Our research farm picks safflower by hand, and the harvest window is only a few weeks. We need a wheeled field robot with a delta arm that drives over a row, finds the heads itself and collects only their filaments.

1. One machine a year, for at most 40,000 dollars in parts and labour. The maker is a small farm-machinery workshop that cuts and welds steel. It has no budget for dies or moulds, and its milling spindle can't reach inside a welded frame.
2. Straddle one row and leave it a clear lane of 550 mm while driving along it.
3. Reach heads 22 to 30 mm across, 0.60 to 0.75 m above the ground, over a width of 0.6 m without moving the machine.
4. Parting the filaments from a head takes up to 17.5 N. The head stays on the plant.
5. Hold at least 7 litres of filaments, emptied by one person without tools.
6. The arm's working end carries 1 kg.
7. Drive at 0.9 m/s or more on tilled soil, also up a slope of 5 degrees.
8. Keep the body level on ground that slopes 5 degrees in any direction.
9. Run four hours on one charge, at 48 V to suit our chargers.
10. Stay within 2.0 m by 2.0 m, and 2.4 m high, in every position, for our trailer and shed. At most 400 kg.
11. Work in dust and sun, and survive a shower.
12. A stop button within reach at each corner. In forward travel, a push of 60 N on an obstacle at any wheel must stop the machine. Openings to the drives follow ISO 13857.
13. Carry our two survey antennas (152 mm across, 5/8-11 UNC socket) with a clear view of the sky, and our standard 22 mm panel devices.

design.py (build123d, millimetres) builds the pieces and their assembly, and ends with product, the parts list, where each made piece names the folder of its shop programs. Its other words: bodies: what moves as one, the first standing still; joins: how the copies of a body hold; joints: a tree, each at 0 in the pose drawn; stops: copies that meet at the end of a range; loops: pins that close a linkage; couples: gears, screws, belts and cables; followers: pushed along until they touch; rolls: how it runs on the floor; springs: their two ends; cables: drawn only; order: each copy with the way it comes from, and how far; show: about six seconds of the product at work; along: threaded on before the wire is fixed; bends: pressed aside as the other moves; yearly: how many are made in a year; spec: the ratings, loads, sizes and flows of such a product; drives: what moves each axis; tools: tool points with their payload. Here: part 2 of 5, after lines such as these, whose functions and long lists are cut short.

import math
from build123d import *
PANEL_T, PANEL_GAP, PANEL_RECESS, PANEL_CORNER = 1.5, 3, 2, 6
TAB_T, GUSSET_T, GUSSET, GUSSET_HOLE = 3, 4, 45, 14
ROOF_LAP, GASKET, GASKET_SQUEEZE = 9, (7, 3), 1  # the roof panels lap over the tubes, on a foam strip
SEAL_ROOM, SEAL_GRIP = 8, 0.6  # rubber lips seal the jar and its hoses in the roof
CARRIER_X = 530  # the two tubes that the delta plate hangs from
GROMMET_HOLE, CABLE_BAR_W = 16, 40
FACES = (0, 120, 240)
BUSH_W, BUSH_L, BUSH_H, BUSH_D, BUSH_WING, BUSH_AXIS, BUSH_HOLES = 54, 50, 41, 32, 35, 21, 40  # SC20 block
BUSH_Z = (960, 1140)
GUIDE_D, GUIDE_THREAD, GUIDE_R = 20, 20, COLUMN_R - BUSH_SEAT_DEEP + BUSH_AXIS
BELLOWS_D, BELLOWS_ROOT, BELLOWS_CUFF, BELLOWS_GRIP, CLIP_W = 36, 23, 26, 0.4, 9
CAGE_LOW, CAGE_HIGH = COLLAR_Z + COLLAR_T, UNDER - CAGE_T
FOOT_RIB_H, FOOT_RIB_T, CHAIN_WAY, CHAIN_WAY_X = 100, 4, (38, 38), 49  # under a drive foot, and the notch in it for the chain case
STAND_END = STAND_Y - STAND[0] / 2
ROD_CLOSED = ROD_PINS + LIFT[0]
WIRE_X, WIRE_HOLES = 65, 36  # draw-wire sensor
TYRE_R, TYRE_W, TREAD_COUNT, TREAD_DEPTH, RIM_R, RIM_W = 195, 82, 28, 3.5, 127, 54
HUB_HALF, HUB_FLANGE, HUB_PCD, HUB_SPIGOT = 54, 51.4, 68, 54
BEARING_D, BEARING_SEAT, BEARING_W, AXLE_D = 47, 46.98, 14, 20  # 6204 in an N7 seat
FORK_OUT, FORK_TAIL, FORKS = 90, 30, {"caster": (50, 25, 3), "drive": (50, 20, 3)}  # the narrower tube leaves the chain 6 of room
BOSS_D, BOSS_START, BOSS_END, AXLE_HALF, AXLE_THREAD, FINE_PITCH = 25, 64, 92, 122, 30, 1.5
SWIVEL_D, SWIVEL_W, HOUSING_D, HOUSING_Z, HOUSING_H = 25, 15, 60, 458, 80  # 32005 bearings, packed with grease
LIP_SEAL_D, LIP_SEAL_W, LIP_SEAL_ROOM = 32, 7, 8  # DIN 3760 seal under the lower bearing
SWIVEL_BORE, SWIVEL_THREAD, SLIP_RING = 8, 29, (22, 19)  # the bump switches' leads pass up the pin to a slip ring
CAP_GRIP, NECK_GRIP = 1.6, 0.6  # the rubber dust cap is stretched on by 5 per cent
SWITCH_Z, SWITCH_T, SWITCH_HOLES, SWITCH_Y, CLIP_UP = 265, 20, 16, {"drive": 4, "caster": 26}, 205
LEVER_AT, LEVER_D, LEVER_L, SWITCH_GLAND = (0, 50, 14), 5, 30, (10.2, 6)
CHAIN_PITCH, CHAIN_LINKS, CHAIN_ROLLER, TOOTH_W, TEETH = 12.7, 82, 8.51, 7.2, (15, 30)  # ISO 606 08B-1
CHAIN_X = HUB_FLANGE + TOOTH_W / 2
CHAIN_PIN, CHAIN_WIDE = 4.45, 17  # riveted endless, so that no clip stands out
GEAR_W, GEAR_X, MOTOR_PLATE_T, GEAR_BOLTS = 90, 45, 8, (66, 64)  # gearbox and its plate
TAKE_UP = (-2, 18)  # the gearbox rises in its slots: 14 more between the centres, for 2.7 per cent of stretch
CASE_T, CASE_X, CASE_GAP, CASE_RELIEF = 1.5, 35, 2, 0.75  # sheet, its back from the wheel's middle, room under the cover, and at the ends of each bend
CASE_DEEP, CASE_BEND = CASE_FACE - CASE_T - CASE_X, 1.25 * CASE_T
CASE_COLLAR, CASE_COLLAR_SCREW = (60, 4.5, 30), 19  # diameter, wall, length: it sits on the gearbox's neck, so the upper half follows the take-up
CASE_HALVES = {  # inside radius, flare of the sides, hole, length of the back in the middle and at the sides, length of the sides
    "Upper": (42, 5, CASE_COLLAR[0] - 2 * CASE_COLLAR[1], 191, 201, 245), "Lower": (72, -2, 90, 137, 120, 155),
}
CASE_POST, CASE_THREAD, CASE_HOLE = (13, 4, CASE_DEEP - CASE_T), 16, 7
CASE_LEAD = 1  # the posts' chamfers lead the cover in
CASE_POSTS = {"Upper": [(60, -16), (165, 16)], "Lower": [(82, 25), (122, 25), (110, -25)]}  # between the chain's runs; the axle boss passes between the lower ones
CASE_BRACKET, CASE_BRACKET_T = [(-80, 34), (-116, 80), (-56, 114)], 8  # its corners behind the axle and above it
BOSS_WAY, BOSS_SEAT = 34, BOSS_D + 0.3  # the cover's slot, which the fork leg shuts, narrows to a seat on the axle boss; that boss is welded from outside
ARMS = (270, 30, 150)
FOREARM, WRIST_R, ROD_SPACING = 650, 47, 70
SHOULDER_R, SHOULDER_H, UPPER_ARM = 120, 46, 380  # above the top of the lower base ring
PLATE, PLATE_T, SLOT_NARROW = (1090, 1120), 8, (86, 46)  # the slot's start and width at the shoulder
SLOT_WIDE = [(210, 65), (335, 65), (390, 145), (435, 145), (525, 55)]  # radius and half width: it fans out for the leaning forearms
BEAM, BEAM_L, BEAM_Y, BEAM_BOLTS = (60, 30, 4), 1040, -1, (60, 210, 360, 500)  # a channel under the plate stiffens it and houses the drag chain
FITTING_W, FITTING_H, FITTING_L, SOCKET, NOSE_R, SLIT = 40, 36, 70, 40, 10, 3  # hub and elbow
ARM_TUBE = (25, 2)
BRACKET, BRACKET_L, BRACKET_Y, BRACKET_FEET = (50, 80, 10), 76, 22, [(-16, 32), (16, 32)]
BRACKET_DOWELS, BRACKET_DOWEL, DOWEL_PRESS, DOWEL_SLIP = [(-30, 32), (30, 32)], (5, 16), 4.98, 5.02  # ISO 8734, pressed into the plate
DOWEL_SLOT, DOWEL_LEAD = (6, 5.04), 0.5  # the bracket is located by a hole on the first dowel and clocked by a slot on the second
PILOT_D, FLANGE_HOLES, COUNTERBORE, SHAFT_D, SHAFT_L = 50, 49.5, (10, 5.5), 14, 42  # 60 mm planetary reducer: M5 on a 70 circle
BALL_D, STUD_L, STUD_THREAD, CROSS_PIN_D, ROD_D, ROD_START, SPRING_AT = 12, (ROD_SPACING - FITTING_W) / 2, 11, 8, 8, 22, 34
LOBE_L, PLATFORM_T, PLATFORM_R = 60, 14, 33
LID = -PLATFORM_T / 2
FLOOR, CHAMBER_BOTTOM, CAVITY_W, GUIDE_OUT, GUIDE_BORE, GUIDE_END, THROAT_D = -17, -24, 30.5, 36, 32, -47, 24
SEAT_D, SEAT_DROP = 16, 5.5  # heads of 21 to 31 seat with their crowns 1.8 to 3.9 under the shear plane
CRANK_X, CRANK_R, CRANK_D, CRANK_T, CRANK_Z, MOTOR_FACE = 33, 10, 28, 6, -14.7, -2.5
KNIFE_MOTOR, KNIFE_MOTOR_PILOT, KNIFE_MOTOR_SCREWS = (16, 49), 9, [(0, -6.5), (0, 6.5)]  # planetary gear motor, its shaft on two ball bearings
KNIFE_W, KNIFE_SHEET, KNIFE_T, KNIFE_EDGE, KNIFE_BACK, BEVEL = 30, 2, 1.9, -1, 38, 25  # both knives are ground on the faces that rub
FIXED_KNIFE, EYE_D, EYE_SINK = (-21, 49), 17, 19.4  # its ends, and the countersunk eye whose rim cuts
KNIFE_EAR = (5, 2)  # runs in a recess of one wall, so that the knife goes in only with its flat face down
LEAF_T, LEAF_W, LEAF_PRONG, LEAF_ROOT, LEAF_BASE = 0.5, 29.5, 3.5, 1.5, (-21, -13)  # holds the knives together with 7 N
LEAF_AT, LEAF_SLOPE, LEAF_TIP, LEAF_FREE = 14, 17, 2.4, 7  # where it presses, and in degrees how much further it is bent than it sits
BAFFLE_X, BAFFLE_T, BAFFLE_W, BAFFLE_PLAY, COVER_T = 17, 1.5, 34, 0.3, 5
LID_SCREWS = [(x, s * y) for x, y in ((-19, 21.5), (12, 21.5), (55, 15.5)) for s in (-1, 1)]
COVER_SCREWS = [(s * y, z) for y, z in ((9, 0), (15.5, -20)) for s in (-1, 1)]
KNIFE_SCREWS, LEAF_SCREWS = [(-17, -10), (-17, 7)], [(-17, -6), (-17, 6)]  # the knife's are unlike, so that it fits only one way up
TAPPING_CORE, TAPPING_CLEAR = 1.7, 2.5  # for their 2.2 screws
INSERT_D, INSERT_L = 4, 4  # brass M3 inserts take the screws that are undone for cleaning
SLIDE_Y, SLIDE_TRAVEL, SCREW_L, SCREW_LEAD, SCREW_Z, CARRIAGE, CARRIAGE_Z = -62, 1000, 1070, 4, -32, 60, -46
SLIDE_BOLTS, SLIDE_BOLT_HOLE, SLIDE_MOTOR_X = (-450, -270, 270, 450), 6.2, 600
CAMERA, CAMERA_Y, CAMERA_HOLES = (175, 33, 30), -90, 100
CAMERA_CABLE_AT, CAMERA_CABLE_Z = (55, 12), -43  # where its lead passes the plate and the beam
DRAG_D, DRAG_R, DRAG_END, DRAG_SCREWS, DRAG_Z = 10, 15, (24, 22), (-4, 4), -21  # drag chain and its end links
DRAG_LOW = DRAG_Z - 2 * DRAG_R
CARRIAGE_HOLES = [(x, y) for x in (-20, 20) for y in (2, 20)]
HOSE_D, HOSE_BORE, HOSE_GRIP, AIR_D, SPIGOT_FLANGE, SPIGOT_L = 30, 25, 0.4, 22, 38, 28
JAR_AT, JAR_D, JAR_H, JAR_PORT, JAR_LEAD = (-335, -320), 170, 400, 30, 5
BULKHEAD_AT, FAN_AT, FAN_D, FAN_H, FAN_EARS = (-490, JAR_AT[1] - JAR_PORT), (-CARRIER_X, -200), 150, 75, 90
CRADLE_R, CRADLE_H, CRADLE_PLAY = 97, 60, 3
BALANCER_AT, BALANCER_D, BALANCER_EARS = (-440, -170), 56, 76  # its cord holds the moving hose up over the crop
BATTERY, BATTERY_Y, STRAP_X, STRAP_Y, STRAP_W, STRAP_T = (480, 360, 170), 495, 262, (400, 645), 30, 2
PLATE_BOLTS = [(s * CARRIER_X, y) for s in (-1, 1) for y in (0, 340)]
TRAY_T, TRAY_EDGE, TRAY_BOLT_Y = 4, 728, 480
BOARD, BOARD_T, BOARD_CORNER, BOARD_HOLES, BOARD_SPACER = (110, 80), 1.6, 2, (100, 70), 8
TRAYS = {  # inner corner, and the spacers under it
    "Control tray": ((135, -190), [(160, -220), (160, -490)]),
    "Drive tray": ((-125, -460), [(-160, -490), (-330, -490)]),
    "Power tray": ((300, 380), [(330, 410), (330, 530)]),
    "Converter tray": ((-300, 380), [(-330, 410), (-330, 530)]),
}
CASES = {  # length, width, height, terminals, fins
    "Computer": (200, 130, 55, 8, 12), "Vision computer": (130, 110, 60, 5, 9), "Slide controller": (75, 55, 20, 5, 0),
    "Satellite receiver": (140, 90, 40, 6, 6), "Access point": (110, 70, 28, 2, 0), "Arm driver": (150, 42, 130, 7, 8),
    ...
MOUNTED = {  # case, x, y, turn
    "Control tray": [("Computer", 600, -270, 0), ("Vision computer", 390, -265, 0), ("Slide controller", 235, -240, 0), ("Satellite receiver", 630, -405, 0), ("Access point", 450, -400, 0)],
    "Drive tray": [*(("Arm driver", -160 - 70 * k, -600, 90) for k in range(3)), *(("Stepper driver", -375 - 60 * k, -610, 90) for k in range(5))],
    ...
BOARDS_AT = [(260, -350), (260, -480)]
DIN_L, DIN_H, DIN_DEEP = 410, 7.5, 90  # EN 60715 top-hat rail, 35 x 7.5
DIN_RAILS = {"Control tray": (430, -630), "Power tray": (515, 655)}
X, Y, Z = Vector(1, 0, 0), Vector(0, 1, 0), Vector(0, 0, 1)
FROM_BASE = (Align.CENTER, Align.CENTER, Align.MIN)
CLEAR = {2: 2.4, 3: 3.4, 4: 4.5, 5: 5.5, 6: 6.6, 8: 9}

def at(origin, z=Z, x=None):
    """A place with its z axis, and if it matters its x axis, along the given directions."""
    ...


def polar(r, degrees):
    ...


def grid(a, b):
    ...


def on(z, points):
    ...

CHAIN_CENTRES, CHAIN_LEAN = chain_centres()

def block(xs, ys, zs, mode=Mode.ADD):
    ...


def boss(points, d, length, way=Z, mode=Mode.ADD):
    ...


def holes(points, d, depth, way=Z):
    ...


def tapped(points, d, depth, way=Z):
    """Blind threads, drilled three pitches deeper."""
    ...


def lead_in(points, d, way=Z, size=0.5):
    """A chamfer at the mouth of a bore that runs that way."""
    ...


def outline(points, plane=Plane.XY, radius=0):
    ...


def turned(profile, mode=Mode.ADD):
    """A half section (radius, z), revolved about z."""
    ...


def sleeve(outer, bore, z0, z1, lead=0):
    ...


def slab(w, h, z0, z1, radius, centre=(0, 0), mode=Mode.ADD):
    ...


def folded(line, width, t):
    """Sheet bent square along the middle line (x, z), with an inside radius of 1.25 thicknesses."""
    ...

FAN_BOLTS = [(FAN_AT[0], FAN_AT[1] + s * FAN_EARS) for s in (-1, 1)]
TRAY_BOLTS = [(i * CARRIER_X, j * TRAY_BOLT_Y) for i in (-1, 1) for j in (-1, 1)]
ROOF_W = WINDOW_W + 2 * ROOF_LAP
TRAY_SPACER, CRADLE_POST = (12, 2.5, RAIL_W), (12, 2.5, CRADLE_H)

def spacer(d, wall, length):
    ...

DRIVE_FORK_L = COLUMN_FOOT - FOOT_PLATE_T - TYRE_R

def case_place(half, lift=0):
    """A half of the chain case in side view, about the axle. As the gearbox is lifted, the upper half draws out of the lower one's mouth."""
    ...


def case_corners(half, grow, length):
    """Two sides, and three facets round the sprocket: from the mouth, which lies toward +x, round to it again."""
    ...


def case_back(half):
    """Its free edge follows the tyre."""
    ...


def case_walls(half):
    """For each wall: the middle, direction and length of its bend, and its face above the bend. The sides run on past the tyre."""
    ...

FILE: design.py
def chain_case(half):
    back, walls, knee = case_back(half), case_walls(half), CASE_T + CASE_BEND
    with BuildPart() as case:
        extrude(back, amount=CASE_T)
        for middle, along, length, wall in walls:
            centre, out = middle + Z * knee, along.cross(Z)
            with BuildSketch(Plane(centre, x_dir=out, z_dir=along)) as bend:
                Circle(knee)
                Circle(CASE_BEND, mode=Mode.SUBTRACT)
                Rectangle(2 * knee, 2 * knee, align=(Align.MIN, Align.MIN), mode=Mode.INTERSECT)
            extrude(bend.sketch, amount=length / 2, both=True)
            extrude(at(centre + out * CASE_BEND, out, along) * wall, amount=CASE_T, dir=out)
    return case.part


def make_upper_chain_case():
    return chain_case("Upper")


def make_lower_chain_case():
    return chain_case("Lower")


def case_points(half, points, lift=0):
    return [point(case_place(half, lift), p) for p in points]


def make_chain_cover():
    """Drawn about the axle. It slides up between the chain and the fork leg, and covers the upper half over the whole take-up."""
    mouth = CASE_HALVES["Lower"][-1]
    upper, lower = case_corners("Upper", CASE_T, CHAIN_CENTRES - mouth), case_corners("Lower", CASE_T, mouth)
    edge = case_points("Upper", upper[1:5], TAKE_UP[1]) + case_points("Upper", upper[4:]) + case_points("Lower", lower)
    way = [(BOSS_SEAT / 2, 0), (BOSS_SEAT / 2, BOSS_D / 2), (BOSS_WAY / 2, BOSS_WAY), (BOSS_WAY / 2, DRIVE_FORK_L)]
    with BuildSketch() as shape:
        add(outline(edge))
        with Locations((STAND_END - CASE_GAP, DRIVE_FORK_L - CASE_GAP)):
            Rectangle(-STAND_END, FOOT_RIB_H, align=(Align.MIN, Align.MIN), mode=Mode.SUBTRACT)
        add(outline(way + [(-x, y) for x, y in way[::-1]]), mode=Mode.SUBTRACT)
        fillet([v for v in shape.vertices() if abs(v.Y) > 1], 2)
        Circle(BOSS_SEAT / 2, mode=Mode.SUBTRACT)
        with Locations(*case_points("Lower", CASE_POSTS["Lower"])):
            Circle(CASE_HOLE / 2, mode=Mode.SUBTRACT)
        for low, high in zip(*[case_points("Upper", CASE_POSTS["Upper"], lift) for lift in TAKE_UP]):
            SlotCenterPoint((low + high) / 2, high, CASE_HOLE, mode=Mode.SUBTRACT)
    with BuildPart() as cover:
        extrude(shape.sketch, amount=CASE_T / 2, both=True)
    return cover.part


def make_case_bracket():
    """Drawn about the axle. It is welded to the back of the fork leg, and the seam on the cover's side is dressed flush."""
    back, low = -FORKS["drive"][0] / 2, CASE_BRACKET[0][1]
    with BuildPart() as bracket:
        extrude(outline([(back, low), *CASE_BRACKET, (back, CASE_BRACKET[-1][1])], radius=2), amount=CASE_BRACKET_T / 2, both=True)
        holes([p - Z * CASE_BRACKET_T / 2 for p in case_points("Lower", CASE_POSTS["Lower"])], CASE_HOLE, CASE_BRACKET_T)
    return bracket.part


def make_case_post():
    d, wall, length = CASE_POST
    with BuildPart() as post:
        sleeve(d, d - 2 * wall, 0, length)
        chamfer(post.edges().group_by(Axis.Z)[-1].sort_by(SortBy.RADIUS)[-1], CASE_LEAD)
        holes([(0, 0, length)], 6, CASE_THREAD, -Z)
    return post.part


def make_case_collar():
    d, wall, length = CASE_COLLAR
    with BuildPart() as collar:
        sleeve(d, d - 2 * wall, 0, length)
        holes([(0, 0, CASE_COLLAR_SCREW)], 5, d, -X)
    return collar.part


# Delta arm

def ears(case, x, y, turn):
    """Where a cased unit's two screws stand."""
    dx, dy = polar(CASES[case][0] / 2 + 6, turn)
    return [(x - dx, y - dy), (x + dx, y + dy)]


BRACKET_SCREWS, PLATE_DOWELS = ([tuple(Vector(SHOULDER_R + x, BRACKET_Y + y).rotate(Axis.Z, a))[:2] for a in ARMS for x, y in points] for points in (BRACKET_FEET, BRACKET_DOWELS))
BEAM_SCREWS = [(s * x, BEAM_Y - BEAM[1] / 2 - 1) for x in BEAM_BOLTS for s in (-1, 1)]
BALANCER_SCREWS = [(BALANCER_AT[0] + s * BALANCER_EARS / 2, BALANCER_AT[1]) for s in (-1, 1)]
CRADLE_POSTS = [polar(CRADLE_R, a) for a in (0, 120, 240)]


def make_delta_plate():
    with BuildPart() as plate:
        slab(*PLATE, 0, PLATE_T, 10)
        half = [(SLOT_NARROW[0], SLOT_NARROW[1] / 2), (SLOT_WIDE[0][0], SLOT_NARROW[1] / 2), *SLOT_WIDE]
        slot = outline([(x, -y) for x, y in half] + half[::-1], radius=6)
        for a in ARMS:
            extrude(slot.rotate(Axis.Z, a), amount=PLATE_T, dir=Z, mode=Mode.SUBTRACT)
        spacers = [p for _, points in TRAYS.values() for p in points] + [(JAR_AT[0] + x, JAR_AT[1] + y) for x, y in CRADLE_POSTS]
        holes(on(0, PLATE_BOLTS + TRAY_BOLTS + FAN_BOLTS + spacers + [(s * STRAP_X, STRAP_Y[0]) for s in (-1, 1)]), 6, PLATE_T)
        holes(on(0, [p for unit in MOUNTED["Delta plate"] for p in ears(*unit)] + BALANCER_SCREWS), 4, PLATE_T)
        holes(on(0, BRACKET_SCREWS), CLEAR[6], PLATE_T)
        holes(on(0, PLATE_DOWELS), DOWEL_PRESS, PLATE_T)
        lead_in(on(PLATE_T, PLATE_DOWELS), DOWEL_PRESS, -Z, DOWEL_LEAD)
        holes([(x, SLIDE_Y, 0) for x in SLIDE_BOLTS], SLIDE_BOLT_HOLE, PLATE_T)
        holes(on(0, BEAM_SCREWS), CLEAR[5], PLATE_T)
        holes(on(0, [BULKHEAD_AT]), HOSE_BORE + 0.3, PLATE_T)
        holes(on(0, [CAMERA_CABLE_AT]), GROMMET_HOLE, PLATE_T)
    return plate.part


def make_plate_beam():
    """Hangs from z = 0 with its back at y = 0, open toward the slide."""
    h, w, t = BEAM
    with BuildPart() as beam:
        block((-BEAM_L / 2, BEAM_L / 2), (-w, 0), (-h, 0))
        block((-BEAM_L / 2, BEAM_L / 2), (-w, -t), (t - h, -t), Mode.SUBTRACT)
        holes([(x, y - BEAM_Y, 0) for x, y in BEAM_SCREWS], CLEAR[5], t, -Z)
        holes([(x, 0, DRAG_LOW) for x in DRAG_SCREWS], 3, t, -Y)
        holes([(CAMERA_CABLE_AT[0], 0, CAMERA_CABLE_Z)], GROMMET_HOLE, t, -Y)
    return beam.part


def make_drive_bracket():
    w, h, t = BRACKET
    with BuildPart() as bracket:
        extrude(outline([(0, 0), (w, 0), (w, t), (t, t), (t, h), (0, h)], Plane.YZ), amount=BRACKET_L / 2, both=True)
        holes([(0, 0, SHOULDER_H)], PILOT_D, t, Y)
        screws = [(x, 0, SHOULDER_H + z) for x, z in grid(FLANGE_HOLES, FLANGE_HOLES)]
        holes(screws, CLEAR[5], t, Y)
        holes(screws, *COUNTERBORE, Y)
        holes(on(0, BRACKET_FEET), 6, t)
        with BuildSketch():
            with Locations(BRACKET_DOWELS[0]):
                Circle(DOWEL_SLIP / 2)
            with Locations(BRACKET_DOWELS[1]):
                SlotOverall(*DOWEL_SLOT)
        extrude(amount=t, mode=Mode.SUBTRACT)
        chamfer(bracket.edges(Select.LAST).group_by(Axis.Z)[0], DOWEL_LEAD)
    return bracket.part


SOCKET_D, SLIT_FROM, DOWEL_X, DOWEL_D = ARM_TUBE[0] + 0.05, FITTING_L - 25, FITTING_L - SOCKET + 8, 5
CLAMP_SCREWS, CLAMP_THREAD = [(FITTING_L - 9, FITTING_H / 2, s * 16) for s in (-1, 1)], 31.5
KEY_W, KEY_L, KEY_TOP, KEY_Z = 5, 28, 9.3, 6  # DIN 6885 keyway for a 14 mm shaft
HUB_TAIL, HUB_SCREWS = 21, [(-14, FITTING_H / 2, z) for z in (4, -12)]  # the hub is slit and clamped on the shaft: friction carries the rated 30 N m without play


def tube_socket():
    """The slit socket of both arm fittings: it opens toward +x, and the joint's axis is z."""
    holes([(FITTING_L, 0, 0)], SOCKET_D, SOCKET, -X)
    lead_in([(FITTING_L, 0, 0)], SOCKET_D, -X)
    block((SLIT_FROM, FITTING_L), (-SLIT / 2, SLIT / 2), (-FITTING_W / 2, FITTING_W / 2), Mode.SUBTRACT)
    holes(CLAMP_SCREWS, CLEAR[4], FITTING_H / 2, -Y)
    tapped(CLAMP_SCREWS, 4, CLAMP_THREAD, -Y)
    holes([(DOWEL_X, 0, -FITTING_W / 2)], DOWEL_D, FITTING_W)


def hub_outline():
    with BuildSketch() as sketch:
        with Locations((-HUB_TAIL, 0)):
            Rectangle(HUB_TAIL + FITTING_L, FITTING_H, align=(Align.MIN, Align.CENTER))
        fillet(sketch.vertices().group_by(Axis.X)[0], 2)
    return sketch.sketch


def elbow_outline():
    half = [(0, NOSE_R), (12, NOSE_R), (26, FITTING_H / 2), (FITTING_L, FITTING_H / 2)]
    with BuildSketch() as sketch:
        Circle(NOSE_R)
        add(outline([(x, -y) for x, y in half] + half[::-1]))
        fillet([v for v in sketch.vertices() if 5 < v.X < 30], 10)
    return sketch.sketch


def make_arm_hub():
    with BuildPart() as hub:
        extrude(hub_outline(), amount=FITTING_W / 2, both=True)
        tube_socket()
        holes([(0, 0, -FITTING_W / 2)], SHAFT_D, FITTING_W)
        lead_in([(0, 0, -FITTING_W / 2)], SHAFT_D)
        block((0, KEY_TOP), (-KEY_W / 2, KEY_W / 2), (-FITTING_W / 2, FITTING_W / 2), Mode.SUBTRACT)
        block((-HUB_TAIL, 0), (-SLIT / 2, SLIT / 2), (-FITTING_W / 2, FITTING_W / 2), Mode.SUBTRACT)
        holes(HUB_SCREWS, CLEAR[5], FITTING_H / 2, -Y)
        holes(HUB_SCREWS, 5, FITTING_H, -Y)
    return hub.part


def make_elbow():
    with BuildPart() as elbow:
        extrude(elbow_outline(), amount=FITTING_W / 2, both=True)
        tube_socket()
        holes([(0, 0, -FITTING_W / 2)], CROSS_PIN_D, FITTING_W)
        lead_in([(0, 0, FITTING_W / 2)], CROSS_PIN_D, -Z, 0.3)
    return elbow.part


ARM_TUBE_ENDS = (FITTING_L - SOCKET, UPPER_ARM - FITTING_L + SOCKET)


def make_arm_tube():
    d, wall = ARM_TUBE
    with BuildPart() as part:
        sleeve(d, d - 2 * wall, ARM_TUBE_ENDS[0] + 0.5, ARM_TUBE_ENDS[1] - 0.5)
        holes([(0, -d / 2, z) for z in (DOWEL_X, UPPER_ARM - DOWEL_X)], DOWEL_D, d, Y)
    return part.part


CROSS_PIN_END = [(CROSS_PIN_D / 2 - 0.015, FITTING_W / 2 - 0.4), (CROSS_PIN_D / 2 - 0.4, FITTING_W / 2), (0, FITTING_W / 2)]


def make_cross_pin():
    with BuildPart() as pin:
        turned([(r, -z) for r, z in CROSS_PIN_END[::-1]] + CROSS_PIN_END)
        for s in (-1, 1):
            tapped([(0, 0, s * FITTING_W / 2)], 5, STUD_THREAD, Z * -s)
    return pin.part


# Cutter

def insert_holes(points, way):
    holes(points, INSERT_D, INSERT_L, way)
    holes(points, CLEAR[3], INSERT_L + 3, way)

def make_platform():
    with BuildPart() as platform:
        with BuildSketch():
            RegularPolygon(PLATFORM_R, 6, major_radius=False)
            with PolarLocations(LOBE_L / 2, 3):
                RectangleRounded(LOBE_L, FITTING_W, 2)
        extrude(amount=PLATFORM_T / 2, both=True)
        holes([(0, 0, LID)], THROAT_D, PLATFORM_T)
        holes([(0, 0, -LID)], SPIGOT_FLANGE + 0.3, 4, -Z)
        lead_in([(0, 0, -LID)], SPIGOT_FLANGE + 0.3, -Z)
        for a in FACES:
            holes([Vector(WRIST_R, -FITTING_W / 2).rotate(Axis.Z, a)], CROSS_PIN_D + 0.2, FITTING_W, Y.rotate(Axis.Z, a))
        holes([(CRANK_X, 0, MOTOR_FACE)], KNIFE_MOTOR[0] + 0.3, PLATFORM_T)
        holes([(CRANK_X, 0, LID)], KNIFE_MOTOR_PILOT + 0.3, PLATFORM_T)
        motor_screws = [(CRANK_X + x, y, LID) for x, y in KNIFE_MOTOR_SCREWS]
        holes(motor_screws, CLEAR[2], PLATFORM_T / 2)
        holes(motor_screws, 4.2, 2)
        holes(on(LID, LID_SCREWS), CLEAR[3], PLATFORM_T)
        holes(on(LID, LEAF_SCREWS), TAPPING_CORE, 7)
        insert_holes([(LOBE_L, y, z) for y, z in COVER_SCREWS if z > LID], -X)
    return platform.part


def make_chamber():
    w, bed = FITTING_W / 2, FLOOR - KNIFE_T
    with BuildPart() as chamber:
        extrude(outline([(-28, -26), (22, -26), (28, -w), (LOBE_L, -w), (LOBE_L, w), (28, w), (22, 26), (-28, 26)], Plane.XY.offset(CHAMBER_BOTTOM)), amount=LID - CHAMBER_BOTTOM, dir=Z)
        boss([(0, 0, GUIDE_END)], GUIDE_OUT, CHAMBER_BOTTOM - GUIDE_END)
        block((FIXED_KNIFE[0] - 0.3, FIXED_KNIFE[1] + 0.3), (-CAVITY_W / 2, CAVITY_W / 2), (bed, LID), Mode.SUBTRACT)
        block((KNIFE_BACK, LOBE_L), (-10.5, 10.5), (FLOOR, LID), Mode.SUBTRACT)
        block((-CRANK_R - 0.5, KNIFE_EAR[0] + CRANK_R + 0.5), (0, CAVITY_W / 2 + KNIFE_EAR[1] + 0.2), (bed, LID), Mode.SUBTRACT)
        r, neck, eye, seat = GUIDE_BORE / 2, SEAT_D / 2, EYE_SINK / 2 + 0.3, FLOOR - SEAT_DROP
        turned([(0, GUIDE_END), (r + 0.5, GUIDE_END), (r, GUIDE_END + 3), (r, seat - r + neck), (neck, seat), (neck, bed - eye + neck), (eye, bed), (0, bed)], Mode.SUBTRACT)  # the cone centres the head, and only its florets pass the seat
        block((BAFFLE_X - 0.2, BAFFLE_X + BAFFLE_T + 0.2), (-BAFFLE_W / 2 - 0.3, BAFFLE_W / 2 + 0.3), (FLOOR + KNIFE_T + BAFFLE_PLAY, LID), Mode.SUBTRACT)
        insert_holes(on(LID, LID_SCREWS), -Z)
        holes(on(CHAMBER_BOTTOM, KNIFE_SCREWS), TAPPING_CORE, FLOOR - CHAMBER_BOTTOM)
        insert_holes([(LOBE_L, y, z) for y, z in COVER_SCREWS if z < LID], -X)
    return chamber.part


HALL_Z = CRANK_Z + CRANK_T / 2


def make_end_cover():
    with BuildPart() as cover:
        block((-FITTING_W / 2, FITTING_W / 2), (CHAMBER_BOTTOM, -LID), (0, COVER_T))
        chamfer(cover.edges().filter_by(Axis.Z).group_by(Axis.Y)[-1], 7)
        holes(on(0, COVER_SCREWS), CLEAR[3], COVER_T)
        holes([(0, HALL_Z, 0)], 8, COVER_T)  # M8 x 1
    return cover.part


SPOKES, SPOKE_W, SET_SPOKE, MAGNET_SPOKE, MAGNET_SEAT, CRANK_PIN_HOLE = 5, 5, 144, 72, (3.1, 2), 2.97


def crank_windows():
    with BuildSketch() as windows:
        Circle(CRANK_D / 2 - 2.5)
        with PolarLocations(CRANK_D / 4, SPOKES):
            Rectangle(CRANK_D / 2, SPOKE_W, mode=Mode.SUBTRACT)
        fillet(windows.vertices(), 1.7)
    return windows.sketch


def make_crank():
    """The pin stands on the spoke along +x. The magnet passes the sensor a fifth of a turn before the knife is fully open."""
    with BuildPart() as crank:
        Cylinder(CRANK_D / 2, CRANK_T, align=FROM_BASE)
        extrude(crank_windows(), amount=CRANK_T, mode=Mode.SUBTRACT)
        holes([(0, 0, 0)], 3, CRANK_T)
        holes([(CRANK_R, 0, 0)], CRANK_PIN_HOLE, CRANK_T)
        holes([(0, 0, CRANK_T / 2)], 3, CRANK_D / 2, X.rotate(Axis.Z, SET_SPOKE))
        holes([(*polar(CRANK_D / 2, MAGNET_SPOKE), CRANK_T / 2)], *MAGNET_SEAT, -X.rotate(Axis.Z, MAGNET_SPOKE))
    return crank.part


BEVEL_L = KNIFE_T / math.tan(math.radians(BEVEL))


def make_moving_knife():
    with BuildPart() as knife:
        block((KNIFE_EDGE, KNIFE_BACK), (-KNIFE_W / 2, KNIFE_W / 2), (0, KNIFE_T))
        block((0, KNIFE_EAR[0]), (0, KNIFE_W / 2 + KNIFE_EAR[1]), (0, KNIFE_T))
        extrude(outline([(KNIFE_EDGE, 0), (KNIFE_EDGE + BEVEL_L, KNIFE_T), (KNIFE_EDGE, KNIFE_T)], Plane.XZ), amount=KNIFE_W, both=True, mode=Mode.SUBTRACT)
        with BuildSketch():
            with Locations((CRANK_X, 0)):
                SlotCenterToCenter(2 * CRANK_R + 1, 3.2, rotation=90)  # Scotch yoke
        extrude(amount=KNIFE_T, mode=Mode.SUBTRACT)
    return knife.part


LEAF_R, LEAF_Z = 4.5 * LEAF_T, LID - LEAF_T / 2  # of its middle line
LEAF_LOW = Vector(LEAF_AT, FLOOR + KNIFE_T + LEAF_T / 2 - LEAF_R * (1 / math.cos(math.radians(LEAF_SLOPE)) - 1))
LEAF_LINE = [Vector(LEAF_BASE[0], LEAF_Z), Vector(LEAF_AT - (LEAF_Z - LEAF_LOW.Y) / math.tan(math.radians(LEAF_SLOPE)), LEAF_Z), LEAF_LOW, LEAF_LOW + Vector(polar(LEAF_TIP, LEAF_SLOPE))]


def make_knife_spring():
    """A fork of spring strip under the platform. Its prongs pass either side of the throat and press just behind the open knife's bevel."""
    with BuildPart() as leaf:
        with BuildSketch(Plane.XZ):
            with BuildLine():
                FilletPolyline(*LEAF_LINE, radius=LEAF_R)
            trace(line_width=LEAF_T)
        extrude(amount=LEAF_W / 2, both=True)
        slab(40, LEAF_W - 2 * LEAF_PRONG, FLOOR, 0, LEAF_ROOT, (LEAF_BASE[1] + 20, 0), Mode.SUBTRACT)
        holes(on(LID, LEAF_SCREWS), TAPPING_CLEAR, LEAF_T, -Z)
    return leaf.part


def make_fixed_knife():
    """The moving knife slides on it over its whole stroke."""
    with BuildPart() as knife:
        block(FIXED_KNIFE, (-KNIFE_W / 2, KNIFE_W / 2), (0, KNIFE_T))
        holes([(0, 0, 0)], EYE_D, KNIFE_T)
        lead_in([(0, 0, 0)], EYE_D, Z, (EYE_SINK - EYE_D) / 2)
        holes(on(0, KNIFE_SCREWS), TAPPING_CLEAR, KNIFE_T)
    return knife.part


BAFFLE_H = LID - FLOOR - KNIFE_T - 2 * BAFFLE_PLAY


def make_baffle():
    with BuildPart() as baffle:
        slab(BAFFLE_W, BAFFLE_H, 0, BAFFLE_T, 0.3)
    return baffle.part


def barb(z):
    """A hose tail that ends at z, drawn from its root to its tip."""
    return [(HOSE_BORE / 2, z - math.copysign(3, z)), (HOSE_BORE / 2 - 0.6, z)]


CUTTER_SPIGOT = [(SPIGOT_FLANGE / 2, -4), (SPIGOT_FLANGE / 2, 0), (HOSE_BORE / 2, 0), *barb(SPIGOT_L)]
BULKHEAD_SPIGOT = [*barb(-PLATE_T - SPIGOT_L)[::-1], (HOSE_BORE / 2, 0), (SPIGOT_FLANGE / 2, 0), (SPIGOT_FLANGE / 2, 4), (HOSE_BORE / 2, 4), *barb(4 + SPIGOT_L)]


def spigot(profile):
    with BuildPart() as part:
        turned([(AIR_D / 2, profile[0][1]), *profile, (AIR_D / 2, profile[-1][1])])
    return part.part


def make_cutter_spigot():
    return spigot(CUTTER_SPIGOT)


def make_bulkhead_spigot():
    return spigot(BULKHEAD_SPIGOT)


# Camera bracket, jar cradle, battery tray, equipment trays and board

def make_camera_bracket():
    y = CAMERA_Y - SLIDE_Y
    with BuildPart() as bracket:
        extrude(outline([(-60, y - 12), (60, y - 12), (60, y + 12), (28, 28), (-28, 28), (-60, y + 12)], radius=4), amount=TAB_T, dir=Z)
        holes(on(0, CARRIAGE_HOLES + [(s * CAMERA_HOLES / 2, y) for s in (-1, 1)]), CLEAR[4], TAB_T)
    return bracket.part


def make_jar_cradle():
    with BuildPart() as cradle:
        sleeve(2 * CRADLE_R + 20, JAR_D + 2 * CRADLE_PLAY, 0, TRAY_T)
        holes(on(0, CRADLE_POSTS), CLEAR[6], TRAY_T)
    return cradle.part


def make_cradle_post():
    return spacer(*CRADLE_POST)


def make_tray_spacer():
    return spacer(*TRAY_SPACER)


LIP = BATTERY[1] / 2 + 2 * STRAP_T
BATTERY_TRAY_LINE, BATTERY_TRAY_W = [(-LIP, 20), (-LIP, STRAP_T / 2), (LIP, STRAP_T / 2), (LIP, 20)], 2 * STRAP_X + 30
STRAP_SIDE, STRAP_TOP = BATTERY[0] / 2 + STRAP_T / 2 + 1, BATTERY[2] + STRAP_T / 2
STRAP_HALF = [(STRAP_SIDE, STRAP_TOP), (STRAP_SIDE, STRAP_T / 2), (STRAP_X + 13, STRAP_T / 2)]
STRAP_LINE = [(-x, z) for x, z in STRAP_HALF[::-1]] + STRAP_HALF


def make_battery_tray():
    with BuildPart() as tray:
        folded(BATTERY_TRAY_LINE, BATTERY_TRAY_W, STRAP_T)
        holes([(y - BATTERY_Y, s * STRAP_X, 0) for y in STRAP_Y for s in (-1, 1)], CLEAR[6], STRAP_T)
    return tray.part


def make_battery_strap():
    with BuildPart() as strap:
        folded(STRAP_LINE, STRAP_W, STRAP_T)
        holes([(s * STRAP_X, 0, 0) for s in (-1, 1)], CLEAR[6], STRAP_T)
    return strap.part


def tray_bolts(name):
    (x, y), spacers = TRAYS[name]
    return spacers + [(math.copysign(CARRIER_X, x), math.copysign(TRAY_BOLT_Y, y))]


def rail_screws(name):
    x, y = DIN_RAILS[name]
    return [(x + s * (DIN_L / 2 - 30), y) for s in (-1, 1)]


BOARD_SCREWS = [(x + dx, y + dy) for x, y in BOARDS_AT for dx, dy in grid(*BOARD_HOLES)]


def equipment_tray(name):
    """Drawn where it lies in the body."""
    x0, y0 = TRAYS[name][0]
    x1, y1 = math.copysign(TRAY_EDGE, x0), math.copysign(TRAY_EDGE, y0)
    with BuildPart() as tray:
        slab(abs(x1 - x0), abs(y1 - y0), 0, TRAY_T, 8, ((x0 + x1) / 2, (y0 + y1) / 2))
        holes(on(0, tray_bolts(name)), CLEAR[6], TRAY_T)
        holes(on(0, [p for unit in MOUNTED[name] for p in ears(*unit)] + (rail_screws(name) if name in DIN_RAILS else [])), 4, TRAY_T)
        if name == "Control tray":
            holes(on(0, BOARD_SCREWS), 3, TRAY_T)
    return tray.part


def make_control_tray():
    return equipment_tray("Control tray")


def make_drive_tray():
    return equipment_tray("Drive tray")


def make_power_tray():
    return equipment_tray("Power tray")


def make_converter_tray():
    return equipment_tray("Converter tray")


BOARD_PLUGS = {"J1": (-34, 32), "J2": (-12, 32), "J3": (10, 32), "J4": (32, 32), "J5": (-34, -32), "J6": (-12, -32), "J7": (10, -32), "J8": (32, -32)}


def make_controller_board():
    """One STM32F105 layout serves for picking and for levelling"""
    with BuildPart() as board:
        slab(*BOARD, 0, BOARD_T, BOARD_CORNER)
        holes(on(0, grid(*BOARD_HOLES)), 3.2, BOARD_T)
    return board.part


# Standard parts

HEADS = {2: (3.8, 1.5), 3: (5.5, 2.5), 4: (7, 3), 5: (8.5, 4), 6: (10, 5), 8: (13, 6), 12: (18, 10)}  # head and key
NUTS = {5: (8, 4.7, 6.2), 6: (10, 5.2, 7), 8: (13, 6.8, 9.2), 12: (18, 10.8, 14.4), 20: (30, 18, 24)}  # flats, hexagon, overall


def hexagon(flats, z0, z1, mode=Mode.ADD):
    with BuildSketch(Plane.XY.offset(z0)) as sketch:
        RegularPolygon(flats / 2, 6, major_radius=False)
    extrude(sketch.sketch, amount=z1 - z0, mode=mode)


def shank(d, length):
    return [(0, -length), (0.39 * d, -length), (d / 2, 0.11 * d - length), (d / 2, 0)]


def make_cap_screw(d, length):
    head, key = HEADS[d]
    with BuildPart() as screw:
        turned([*shank(d, length), (head / 2, 0), (head / 2, 0.9 * d), (0.45 * head, d), (0, d)])
        hexagon(key, 0.45 * d, d, Mode.SUBTRACT)
    return screw.part


def make_button_screw(d, length):
    head, key = {4: (3.8, 2.5), 6: (5.25, 4)}[d]
    with BuildPart() as screw:
        turned([*shank(d, length), (head, 0), (head, 0.08 * d), (0.79 * head, 0.35 * d), (0.4 * d, 0.55 * d), (0, 0.55 * d)])
        hexagon(key, 0.2 * d, d, Mode.SUBTRACT)
    return screw.part


def make_pan_screw(d, length):
    head = {3: 5.6, 4: 8}[d] / 2
    with BuildPart() as screw:
        turned([*shank(d, length), (head, 0), (head, 0.35 * d), (0.6 * head, 0.79 * d), (0, 0.79 * d)])
        for a, b in ((0.5, 0.1), (0.1, 0.5)):
            block((-a * d, a * d), (-b * d, b * d), (0.35 * d, d), Mode.SUBTRACT)
    return screw.part


def make_set_screw(d, length):
    with BuildPart() as screw:
        turned([*shank(d, length), (0, 0)])
        hexagon(d / 2, -0.39 * length, 0, Mode.SUBTRACT)
    return screw.part


def make_tapping_screw(d, length):
    with BuildPart() as screw:
        turned([(0, -length), (0.1 * d, -length), (d / 2, 0.8 * d - length), (d / 2, 0), (0.95 * d, 0), (0.95 * d, 0.48 * d), (0.63 * d, 0.83 * d), (0, 0.83 * d)])
        for a, b in ((0.5, 0.1), (0.1, 0.5)):
            block((-a * d, a * d), (-b * d, b * d), (0.4 * d, d), Mode.SUBTRACT)
    return screw.part


def make_nut(d):
    flats, high, overall = NUTS[d]
    with BuildPart() as nut:
        hexagon(flats, 0, high)
        if overall > high:
            boss([(0, 0, high)], 0.92 * flats, overall - high)
        holes([(0, 0, 0)], d, overall)
    return nut.part


def make_thin_nut(d):
    with BuildPart() as nut:
        hexagon(NUTS[d][0], 0, d / 2)
        holes([(0, 0, 0)], d, d / 2)
    return nut.part


def make_ring(bore, outer, length):
    with BuildPart() as ring:
        sleeve(outer, bore, 0, length)
    return ring.part


def make_pin(d, length):
    with BuildPart() as pin:
        Cylinder(d / 2, length, align=FROM_BASE)
        chamfer(pin.edges().filter_by(GeomType.CIRCLE), 0.2)
    return pin.part


def make_spring_pin(d, length):
    """At its fitted diameter; it springs out against its hole."""
    with BuildPart() as pin:
        with Locations((0, 0, -length / 2)):
            Cylinder(d / 2, length)
            chamfer(pin.edges().filter_by(GeomType.CIRCLE), 1, 0.5)
            Cylinder(0.3 * d, length, mode=Mode.SUBTRACT)
        block((-0.3, 0.3), (-d, 0), (-length, 0), Mode.SUBTRACT)
    return pin.part


def keyway(w, length, y0, y1, z, mode=Mode.ADD):
    """A round-ended key along z, standing out along y."""
    with BuildSketch(Plane.XZ.offset(-y1)) as sketch:
        with Locations((0, z)):
            SlotOverall(length, w, rotation=90)
    extrude(sketch.sketch, amount=y1 - y0, mode=mode)


def make_key(w, length):
    with BuildPart() as key:
        with BuildSketch():
            SlotOverall(length, w)
        extrude(amount=w)
        chamfer(key.faces().sort_by(Axis.Z)[0].edges() + key.faces().sort_by(Axis.Z)[-1].edges(), 0.3)
    return key.part


def make_swivel_cup():
    with BuildPart() as cup:
        turned([(19.5, 0), (BEARING_D / 2, 0), (BEARING_D / 2, 11.5), (22.4, 11.5)])
    return cup.part


def make_swivel_cone():
    with BuildPart() as cone:
        turned([(SWIVEL_D / 2, 0.5), (19.5, 0.5), (22.3, 11.6), (18, 13), (16.5, SWIVEL_W), (SWIVEL_D / 2, SWIVEL_W)])
    return cone.part


def make_lip_seal():
    """Its lips are drawn as they sit on the pin, with the open side toward the grease."""
    r, outer = LIP_SEAL_D / 2, BEARING_D / 2
    with BuildPart() as seal:
        turned([(r, 0.3), (r + 1.5, 0), (outer - 0.6, 0), (outer, 0.7), (outer, LIP_SEAL_W - 0.7), (outer - 0.6, LIP_SEAL_W), (outer - 2, LIP_SEAL_W), (outer - 2, 2), (r + 2.2, 2), (r + 2.4, 6.6),
                (r + 1.6, 6.6), (r, 5), (r + 1.4, 1.6), (r, 0.8)])
    return seal.part


def make_dust_cap():
    """A rubber boot: its neck holds the slip ring."""
    r, neck, top = HOUSING_D / 2, SLIP_RING[0] / 2, SWIVEL_THREAD + 1
    with BuildPart() as cap:
        turned([(r - CAP_GRIP, -8), (r + 2, -8), (r + 2, 2), (21, top + 2), (neck + 2, top + 2), (neck + 2, top + 12), (neck - NECK_GRIP, top + 12), (neck - NECK_GRIP, top),
                (19.5, top), (r - 2, 2), (r - 2, 0), (r - CAP_GRIP, 0)])
    return cap.part


def make_slip_ring_stator():
    with BuildPart() as stator:
        boss([(0, 0, 1)], *SLIP_RING)
        chamfer(stator.edges().filter_by(GeomType.CIRCLE), 0.8)
        holes([(0, 0, 1)], SWIVEL_BORE - 0.1, 8)
    return stator.part


def make_slip_ring_rotor():
    with BuildPart() as rotor:
        boss([(0, 0, -8)], SWIVEL_BORE - 0.2, 16.9)
        chamfer(rotor.edges().group_by(Axis.Z)[0], 0.5)
    return rotor.part


def make_hose_clip(d):
    with BuildPart() as clip:
        sleeve(d + 1.6, d, 0, CLIP_W)
        boss([(-7, d / 2 + 4.5, CLIP_W / 2)], 8, 16, X)
    return clip.part


# Leg guides and push rod

def make_ball_bush():
    w = BUSH_W / 2
    with BuildPart() as bush:
        extrude(outline([(-w, 0), (w, 0), (w, BUSH_WING), (14.4, BUSH_WING), (11, BUSH_H), (-11, BUSH_H), (-14.4, BUSH_WING), (-w, BUSH_WING)]), amount=BUSH_L / 2, both=True)
        holes([(0, BUSH_AXIS, -BUSH_L / 2)], GUIDE_D + 0.04, BUSH_L)
        for s in (-1, 1):
            holes([(0, BUSH_AXIS, s * BUSH_L / 2)], BUSH_D, 4, Z * -s)
        holes([(x, 0, z) for x, z in grid(BUSH_HOLES, BUSH_HOLES)], 5.2, BUSH_H, Y)
    return bush.part


BELLOWS = {  # where it starts, its length, its folds
    "Lower bellows": (CAGE_LOW, BUSH_Z[0] - BUSH_L / 2 - CAGE_LOW, 13),
    "Middle bellows": (BUSH_Z[0] + BUSH_L / 2, BUSH_Z[1] - BUSH_Z[0] - BUSH_L, 12),
    "Upper bellows": (CAGE_HIGH, CAGE_HIGH - BUSH_Z[1] - BUSH_L / 2, 14),
}


def make_bellows(name):
    """The middle one plugs into the ends of both bushes. The others are clipped to the rod, and follow their bush by their own spring."""
    _, length, folds = BELLOWS[name]
    cuff = 0 if name == "Middle bellows" else CLIP_W + 1
    crest, root, plug, bore = BELLOWS_D / 2, BELLOWS_ROOT / 2, (BUSH_D + BELLOWS_GRIP) / 2, (GUIDE_D - BELLOWS_GRIP) / 2
    wave = [(root if k % 2 else crest, length - 1 - k * (length - cuff - 2) / (2 * folds - 2)) for k in range(2 * folds - 1)]
    collar = [(crest, 0), (plug, 0), (plug, -3), (plug - 2, -3), (plug - 2, 0.5)]
    head = [(crest - 1, length), (crest, length)] if cuff else [(r, length - z) for r, z in collar[::-1]]
    foot = [(BELLOWS_CUFF / 2, cuff), (BELLOWS_CUFF / 2, 0), (bore, 0), (bore, cuff + 1)] if cuff else collar
    with BuildPart() as bellows:
        turned([*head, *wave, *foot, *[(r - 1, z) for r, z in wave[::-1]]])
    return bellows.part


ROD_GEAR, ROD_OFFSET, ROD_MOTOR = (14, 44), 48, 56  # gearbox from and to, and the NEMA 23 motor's offset and length
ROD_TUBE, ROD_THREAD = 33, 20  # the tube is screwed into the gearbox


def make_push_rod_drive():
    """Eye, gearbox and motor."""
    top = ROD_GEAR[1]
    with BuildPart() as drive:
        slab(ROD_OFFSET + 58, 58, *ROD_GEAR, 6, (-ROD_OFFSET / 2, 0))
        block((-10, 10), (-10, 10), (0, ROD_GEAR[0]))
        boss([(0, -10, 0)], 20, 20, Y)
        slab(56.4, 56.4, top, top + ROD_MOTOR, 5, (-ROD_OFFSET, 0))
        boss([(-ROD_OFFSET, 0, top + ROD_MOTOR)], 10, 6)
        holes([(0, 0, top)], ROD_TUBE, ROD_THREAD, -Z)
        holes([(0, -10, 0)], 8.1, 20, Y)
    return drive.part


def make_push_rod_tube():
    top = ROD_CLOSED - 18
    with BuildPart() as guide:
        sleeve(ROD_TUBE, 20.3, ROD_GEAR[1] - ROD_THREAD, top)
        sleeve(ROD_TUBE + 3, 20.3, top - 8, top)
    return guide.part


def make_push_rod_ram():
    with BuildPart() as ram:
        boss([(0, 0, ROD_GEAR[1] - ROD_CLOSED)], 20, ROD_CLOSED - ROD_GEAR[1] + 10)
        chamfer(ram.edges().group_by(Axis.Z)[-1], 2)
        holes([(0, -10, 0)], 8.1, 20, Y)
    return ram.part


def make_draw_wire_sensor():
    with BuildPart() as sensor:
        slab(54, 26, -54, 0, 3)
        boss([(0, 13, -27)], 38, 26, Y)
        fillet(sensor.edges().group_by(Axis.Y)[-1], 5)
        boss([(0, 0, -54)], 8, 10, -Z)
        boss([(0, -13, -27)], 8, 6, -Y)
        holes([(s * WIRE_HOLES / 2, 0, 0) for s in (-1, 1)], 4, 10, -Z)
    return sensor.part


def make_wire_eye():
    with BuildPart() as eye:
        turned([*shank(5, 8), (4.5, 0), (4.5, 3), (2, 5), (0, 5)])
        boss([(0, -1.5, 10)], 12, 3, Y)
        holes([(0, -1.5, 10)], 6, 3, Y)
    return eye.part


# Wheel and its drive

def tyre_section(inset):
    """The tyre's section, less inset at the tread and the sides, but not at the rim."""
    seat, half = RIM_R, TYRE_W / 2 - inset
    with BuildSketch(Plane.XZ) as section:
        with BuildLine():
            ThreePointArc((TYRE_R - 33, -half), (TYRE_R - inset, 0), (TYRE_R - 33, half))
            bead = RIM_W / 2 - inset
            Polyline((TYRE_R - 33, half), (seat + 20, half - 3), (seat + 9.5, bead), (seat, bead), (seat, -bead), (seat + 9.5, -bead), (seat + 20, 3 - half), (TYRE_R - 33, -half))
        make_face()
    return section.sketch


def make_tyre():
    step = math.pi * TYRE_R / TREAD_COUNT - 1.2  # half a zigzag
    fork = [(-step, 5), (0, 17), (step, 5), (step, 9.5), (2, 20.5), (2, 38.5), (-2, 38.5), (-2, 20.5), (-step, 9.5)]
    with BuildPart() as carcass:
        revolve(tyre_section(TREAD_DEPTH), Axis.Z)
    with BuildPart() as groove:
        extrude(outline(fork, Plane.YZ.offset(TYRE_R - 32)), amount=34, dir=X)
        add(carcass.part, mode=Mode.SUBTRACT)
    with BuildPart() as tyre:
        revolve(tyre_section(0), Axis.Z)
        revolve(tyre_section(9), Axis.Z, mode=Mode.SUBTRACT)
        with Locations(*[Rot(0, 0, 180 * k / TREAD_COUNT) * Rot(180 * (k % 2), 0, 0) for k in range(2 * TREAD_COUNT)]):
            add(groove.part, mode=Mode.SUBTRACT)
    return tyre.part


SPROCKET_BOLTS = [polar(HUB_PCD / 2, a) for a in range(45, 360, 90)]


def make_rim():
    w, seat = RIM_W / 2, HUB_HALF - BEARING_W
    barrel = [(RIM_R - 8, 8), (RIM_R - 3, w + 3), (RIM_R + 9, w + 3), (RIM_R + 9, w), (RIM_R, w)]
    hub = [(20, seat), (BEARING_SEAT / 2, seat), (BEARING_SEAT / 2, HUB_HALF), (HUB_SPIGOT / 2, HUB_HALF), (HUB_SPIGOT / 2, HUB_FLANGE), (HUB_PCD / 2 + 8, HUB_FLANGE), (HUB_PCD / 2 + 8, seat), (29, seat - 8)]
    with BuildPart() as rim:
        for half in (barrel, hub):
            turned(half + [(r, -z) for r, z in half[::-1]])
        with BuildSketch():
            with PolarLocations(RIM_R / 2 + 10, 5):
                with Locations((0, -7), (0, 7)):
                    Rectangle(RIM_R - 30, 6)
        extrude(amount=7, both=True)
        holes(on(seat, SPROCKET_BOLTS), 6, HUB_FLANGE - seat)
    return rim.part


def sprocket_gaps(count):
    p, seat = CHAIN_PITCH / 2 / math.sin(math.pi / count), 0.505 * CHAIN_ROLLER
    x, y = polar(seat, 115)
    with BuildSketch() as gap:
        with BuildLine():
            ThreePointArc((p + x, y), (p - seat, 0), (p + x, -y))
            Polyline((p + x, -y), (p + 3, -y - 2.3), (p + 3, y + 2.3), (p + x, y))
        make_face()
    return [gap.sketch.rotate(Axis.Z, 360 * k / count).face() for k in range(count)]


def sprocket_plate(count):
    """An 08B sprocket about z = 0, with a tooth gap along +x."""
    tip = CHAIN_PITCH / 2 / math.sin(math.pi / count) + 2.6
    turned([(0, -TOOTH_W / 2), (tip - 6, -TOOTH_W / 2), (tip, -2), (tip, 2), (tip - 6, TOOTH_W / 2), (0, TOOTH_W / 2)])
    extrude(sprocket_gaps(count), amount=TOOTH_W, both=True, mode=Mode.SUBTRACT)


def make_motor_sprocket():
    with BuildPart() as sprocket:
        sprocket_plate(TEETH[0])
        boss([(0, 0, 0)], 45, 24.4)
        holes([(0, 0, -TOOTH_W)], 20, 40)
        block((0, 12.8), (-3, 3), (-TOOTH_W, 30), Mode.SUBTRACT)
        holes([(12.8, 0, 14)], 6, 12, X)
    return sprocket.part


def make_wheel_sprocket():
    with BuildPart() as sprocket:
        sprocket_plate(TEETH[1])
        holes([(0, 0, -TOOTH_W)], HUB_SPIGOT + 0.05, 2 * TOOTH_W)
        holes(on(-TOOTH_W, SPROCKET_BOLTS), CLEAR[6], 2 * TOOTH_W)
    return sprocket.part


CHAIN_RUN = CHAIN_CENTRES * math.cos(CHAIN_LEAN) / CHAIN_PITCH  # a straight run, in pitches


def chain_pins():
    """Clockwise from the top of the motor sprocket, which turns about the origin; the wheel lies along +x."""
    small, large = (CHAIN_PITCH / 2 / math.sin(math.pi / n) for n in TEETH)
    lean, wrap, wheel = math.degrees(CHAIN_LEAN), TEETH[1] * (0.5 - CHAIN_LEAN / math.pi), X * CHAIN_CENTRES
    for s in range(CHAIN_LINKS):
        if s < CHAIN_RUN:
            yield Vector(s * CHAIN_PITCH, small).rotate(Axis.Z, -lean)
        elif s < CHAIN_RUN + wrap:
            yield wheel + (Y * large).rotate(Axis.Z, -lean - (s - CHAIN_RUN) * 360 / TEETH[1])
        elif s < 2 * CHAIN_RUN + wrap:
            yield wheel + Vector((CHAIN_RUN + wrap - s) * CHAIN_PITCH, -large).rotate(Axis.Z, lean)
        else:
            yield (Y * -small).rotate(Axis.Z, lean - (s - 2 * CHAIN_RUN - wrap) * 360 / TEETH[0])


def make_chain():
    pins = list(chain_pins())
    with BuildPart() as chain:
        with BuildSketch(Plane.XY.offset(3.9)) as side:
            with Locations(*pins):
                Circle(5.9)
            with Locations(*[Location((p + q) / 2, (0, 0, math.degrees(math.atan2(q.Y - p.Y, q.X - p.X)))) for p, q in zip(pins, pins[1:] + pins[:1])]):
                Rectangle(CHAIN_PITCH - 2, 8)
        extrude(side.sketch, amount=3.4)
        mirror(about=Plane.XY)
        boss([p - Z * 3.9 for p in pins], CHAIN_ROLLER, 7.8)
        boss([p - Z * CHAIN_WIDE / 2 for p in pins], CHAIN_PIN, CHAIN_WIDE)
    return chain.part


GEAR_NECK_D, GEAR_NECK, GEAR_SHAFT, GEAR_TOP, WHEEL_MOTOR = 50, 72, GEAR_X + CHAIN_X + 6, 50, (80, 140)
SPROCKET_KEY_Z = GEAR_X + CHAIN_X - 11


def make_wheel_gearbox():
    """The output points along +z from the case's face, and the motor stands along +y."""
    half = GEAR_W / 2
    with BuildPart() as case:
        block((-half, half), (-half, GEAR_TOP), (-GEAR_W, 0))
        chamfer(case.edges(), 3)
        boss([(0, 0, 0)], 72, 6)
        boss([(0, 0, 0)], GEAR_NECK_D, GEAR_NECK)
        holes([(0, 0, -20)], 20.2, GEAR_NECK + 20)
        for s in (-1, 1):
            holes([(s * half, y, z - half) for z, y in grid(*GEAR_BOLTS)], 8, 16, X * -s)
    return case.part


def servo_body(side, length):
    """A servo motor behind its flange at z = 0, with two sockets toward +y."""
    slab(side, side, -8, 0, 5)
    with BuildSketch(Plane.XY.offset(-length)) as section:
        Rectangle(side, side)
        with Locations(*grid(side, side)):
            Circle(0.19 * side, mode=Mode.SUBTRACT)
    extrude(section.sketch, amount=length - 8)
    for z in (0.6, 0.87):
        slab(18, 14, -z * length - 9, -z * length + 9, 2, (0, side / 2 + 7))


def make_wheel_motor():
    with BuildPart() as motor:
        servo_body(*WHEEL_MOTOR)
        boss(on(-8, grid(63.6, 63.6)), 8.5, 5, -Z)  # the flange screws, on a 90 circle
    return motor.part


def make_wheel_drive_shaft():
    with BuildPart() as shaft:
        boss([(0, 0, -19.8)], 20, GEAR_SHAFT + 19.8)
        chamfer(shaft.edges().group_by(Axis.Z)[-1], 1)
        keyway(6, 22, 6.5, 10, SPROCKET_KEY_Z, Mode.SUBTRACT)
    return shaft.part


def make_cable_clip():
    with BuildPart() as clip:
        slab(16, 16, 0, 1.5, 1.5)
        block((-4.5, 4.5), (-4, 4), (1.5, 8))
        holes([(0, -8, 4.5)], 4.4, 16, Y)
    return clip.part

def make_grommet(t):
    r = GROMMET_HOLE / 2
    with BuildPart() as grommet:
        turned([(r - 2, -3), (r - 0.5, -3), (r + 1, 0), (r, 0), (r, t), (r + 3, t), (r + 2, t + 2), (r - 2, t + 2)])
    return grommet.part


def make_roof_seal(d):
    """A grommet whose thin lip wipes the jar or a hose."""
    r, lip = (d + SEAL_ROOM) / 2, (d - SEAL_GRIP) / 2
    with BuildPart() as seal:
        turned([(r - 1.5, -3), (r - 0.5, -3), (r + 1, 0), (r, 0), (r, PANEL_T), (r + 4, PANEL_T), (r + 3, PANEL_T + 1.5), (r - 1.5, PANEL_T + 2), (lip, PANEL_T + 5), (lip, PANEL_T + 4), (r - 1.5, PANEL_T + 0.5)])
    return seal.part


def make_roof_gasket():
    """At its free height."""
    with BuildPart() as gasket:
        slab(ROOF_W, ROOF_W, 0, GASKET[1], 3)
        slab(ROOF_W - 2 * GASKET[0], ROOF_W - 2 * GASKET[0], 0, GASKET[1], 1, mode=Mode.SUBTRACT)
    return gasket.part


LEAD_D = 3  # the cutter's two leads
WRIST_LOOP = 50  # each bows out beside its rod, as slack for the wrist's swing


def make_cable_tie(d, leads):
    """Closed round a tube along z, and round the leads that lie on its +x side."""
    with BuildPart() as tie:
        for grow, mode in ((1, Mode.ADD), (0, Mode.SUBTRACT)):
            boss([(0, 0, -1.25)], d + 2 * grow, 2.5, mode=mode)
            slab(d / 2 + LEAD_D + 0.3 + 2 * grow, leads * (LEAD_D + 0.3) + 2 * grow, -1.25, 1.25, 1.4 + grow, ((d / 2 + LEAD_D + 0.3) / 2, 0), mode)
        block((-2.2, 2.2), (d / 2 + 0.3, d / 2 + 4), (-2.3, 2.3))
    return tie.part


def tethered_cap(cord, d):
    """A dust cap that hangs on its moulded cord, which runs through three points."""
    with BuildLine():
        arc = ThreePointArc(*cord)
    with BuildSketch(Plane(arc @ 0, z_dir=arc % 0)) as section:
        Circle(0.6)
    sweep(section.sketch, arc)
    boss([Vector(cord[-1]) - Vector(0, 5, d / 2 - 1.5)], d, 10, Y)


def make_cable_coupler(d, scale=1, cap=0):
    half = [(0, 20), (d / 2, 20), (d / 2, 47), *[(scale * r, z) for r, z in ((8, 47), (9.5, 30), (12, 28), (12, 16), (10, 15), (10, 9), (13.5, 8))]]
    with BuildPart() as coupler:
        turned(half + [(r, -z) for r, z in half[::-1]])
        if cap:
            tethered_cap([(8, -5, 12), (26, -16, 4), (40, -25, -12)], cap)
    return coupler.part


def make_bump_switch():
    x, y, z = LEVER_AT
    with BuildPart() as switch:
        slab(28, 58, 0, SWITCH_T, 2, (0, 19))
        block((-6, 6), (48, y + 5), (z - 6, z + 6))
        boss([(s * SWITCH_GLAND[0], 48, SWITCH_GLAND[1]) for s in (-1, 1)], 7, 6, Y)
        block((-2.6, 2.6), (y - 5, y + 5), (z - 6, z + 6), Mode.SUBTRACT)
        holes([(-6, y, z)], 3.1, 12, X)
        holes([(s * SWITCH_HOLES / 2, 0, 0) for s in (-1, 1)], 4.3, SWITCH_T)
    return switch.part


def make_switch_lever():
    with BuildPart() as lever:
        boss([(0, -3, 0)], LEVER_D, LEVER_L + 3, Y)
        boss([(-6, 0, 0)], 3, 12, X)
    return lever.part


# Arm drives and joints

REDUCER_L, ARM_MOTOR = 85, (60, 135)


def make_arm_reducer():
    with BuildPart() as reducer:
        slab(60, 60, -14, 0, 5)
        boss([(0, 0, -REDUCER_L)], 58, REDUCER_L)
        slab(60, 60, -REDUCER_L, 22 - REDUCER_L, 5)
        boss([(0, 0, 0)], PILOT_D - 0.02, 3)
        chamfer(reducer.edges().group_by(Axis.Z)[-1], 0.5)
        holes([(0, 0, -15)], SHAFT_D + 0.2, 18)
        holes(on(0, grid(FLANGE_HOLES, FLANGE_HOLES)), 5, 10, -Z)
    return reducer.part


def make_arm_motor():
    with BuildPart() as motor:
        servo_body(*ARM_MOTOR)
        boss(on(-8, grid(FLANGE_HOLES, FLANGE_HOLES)), 7, 4, -Z)
    return motor.part
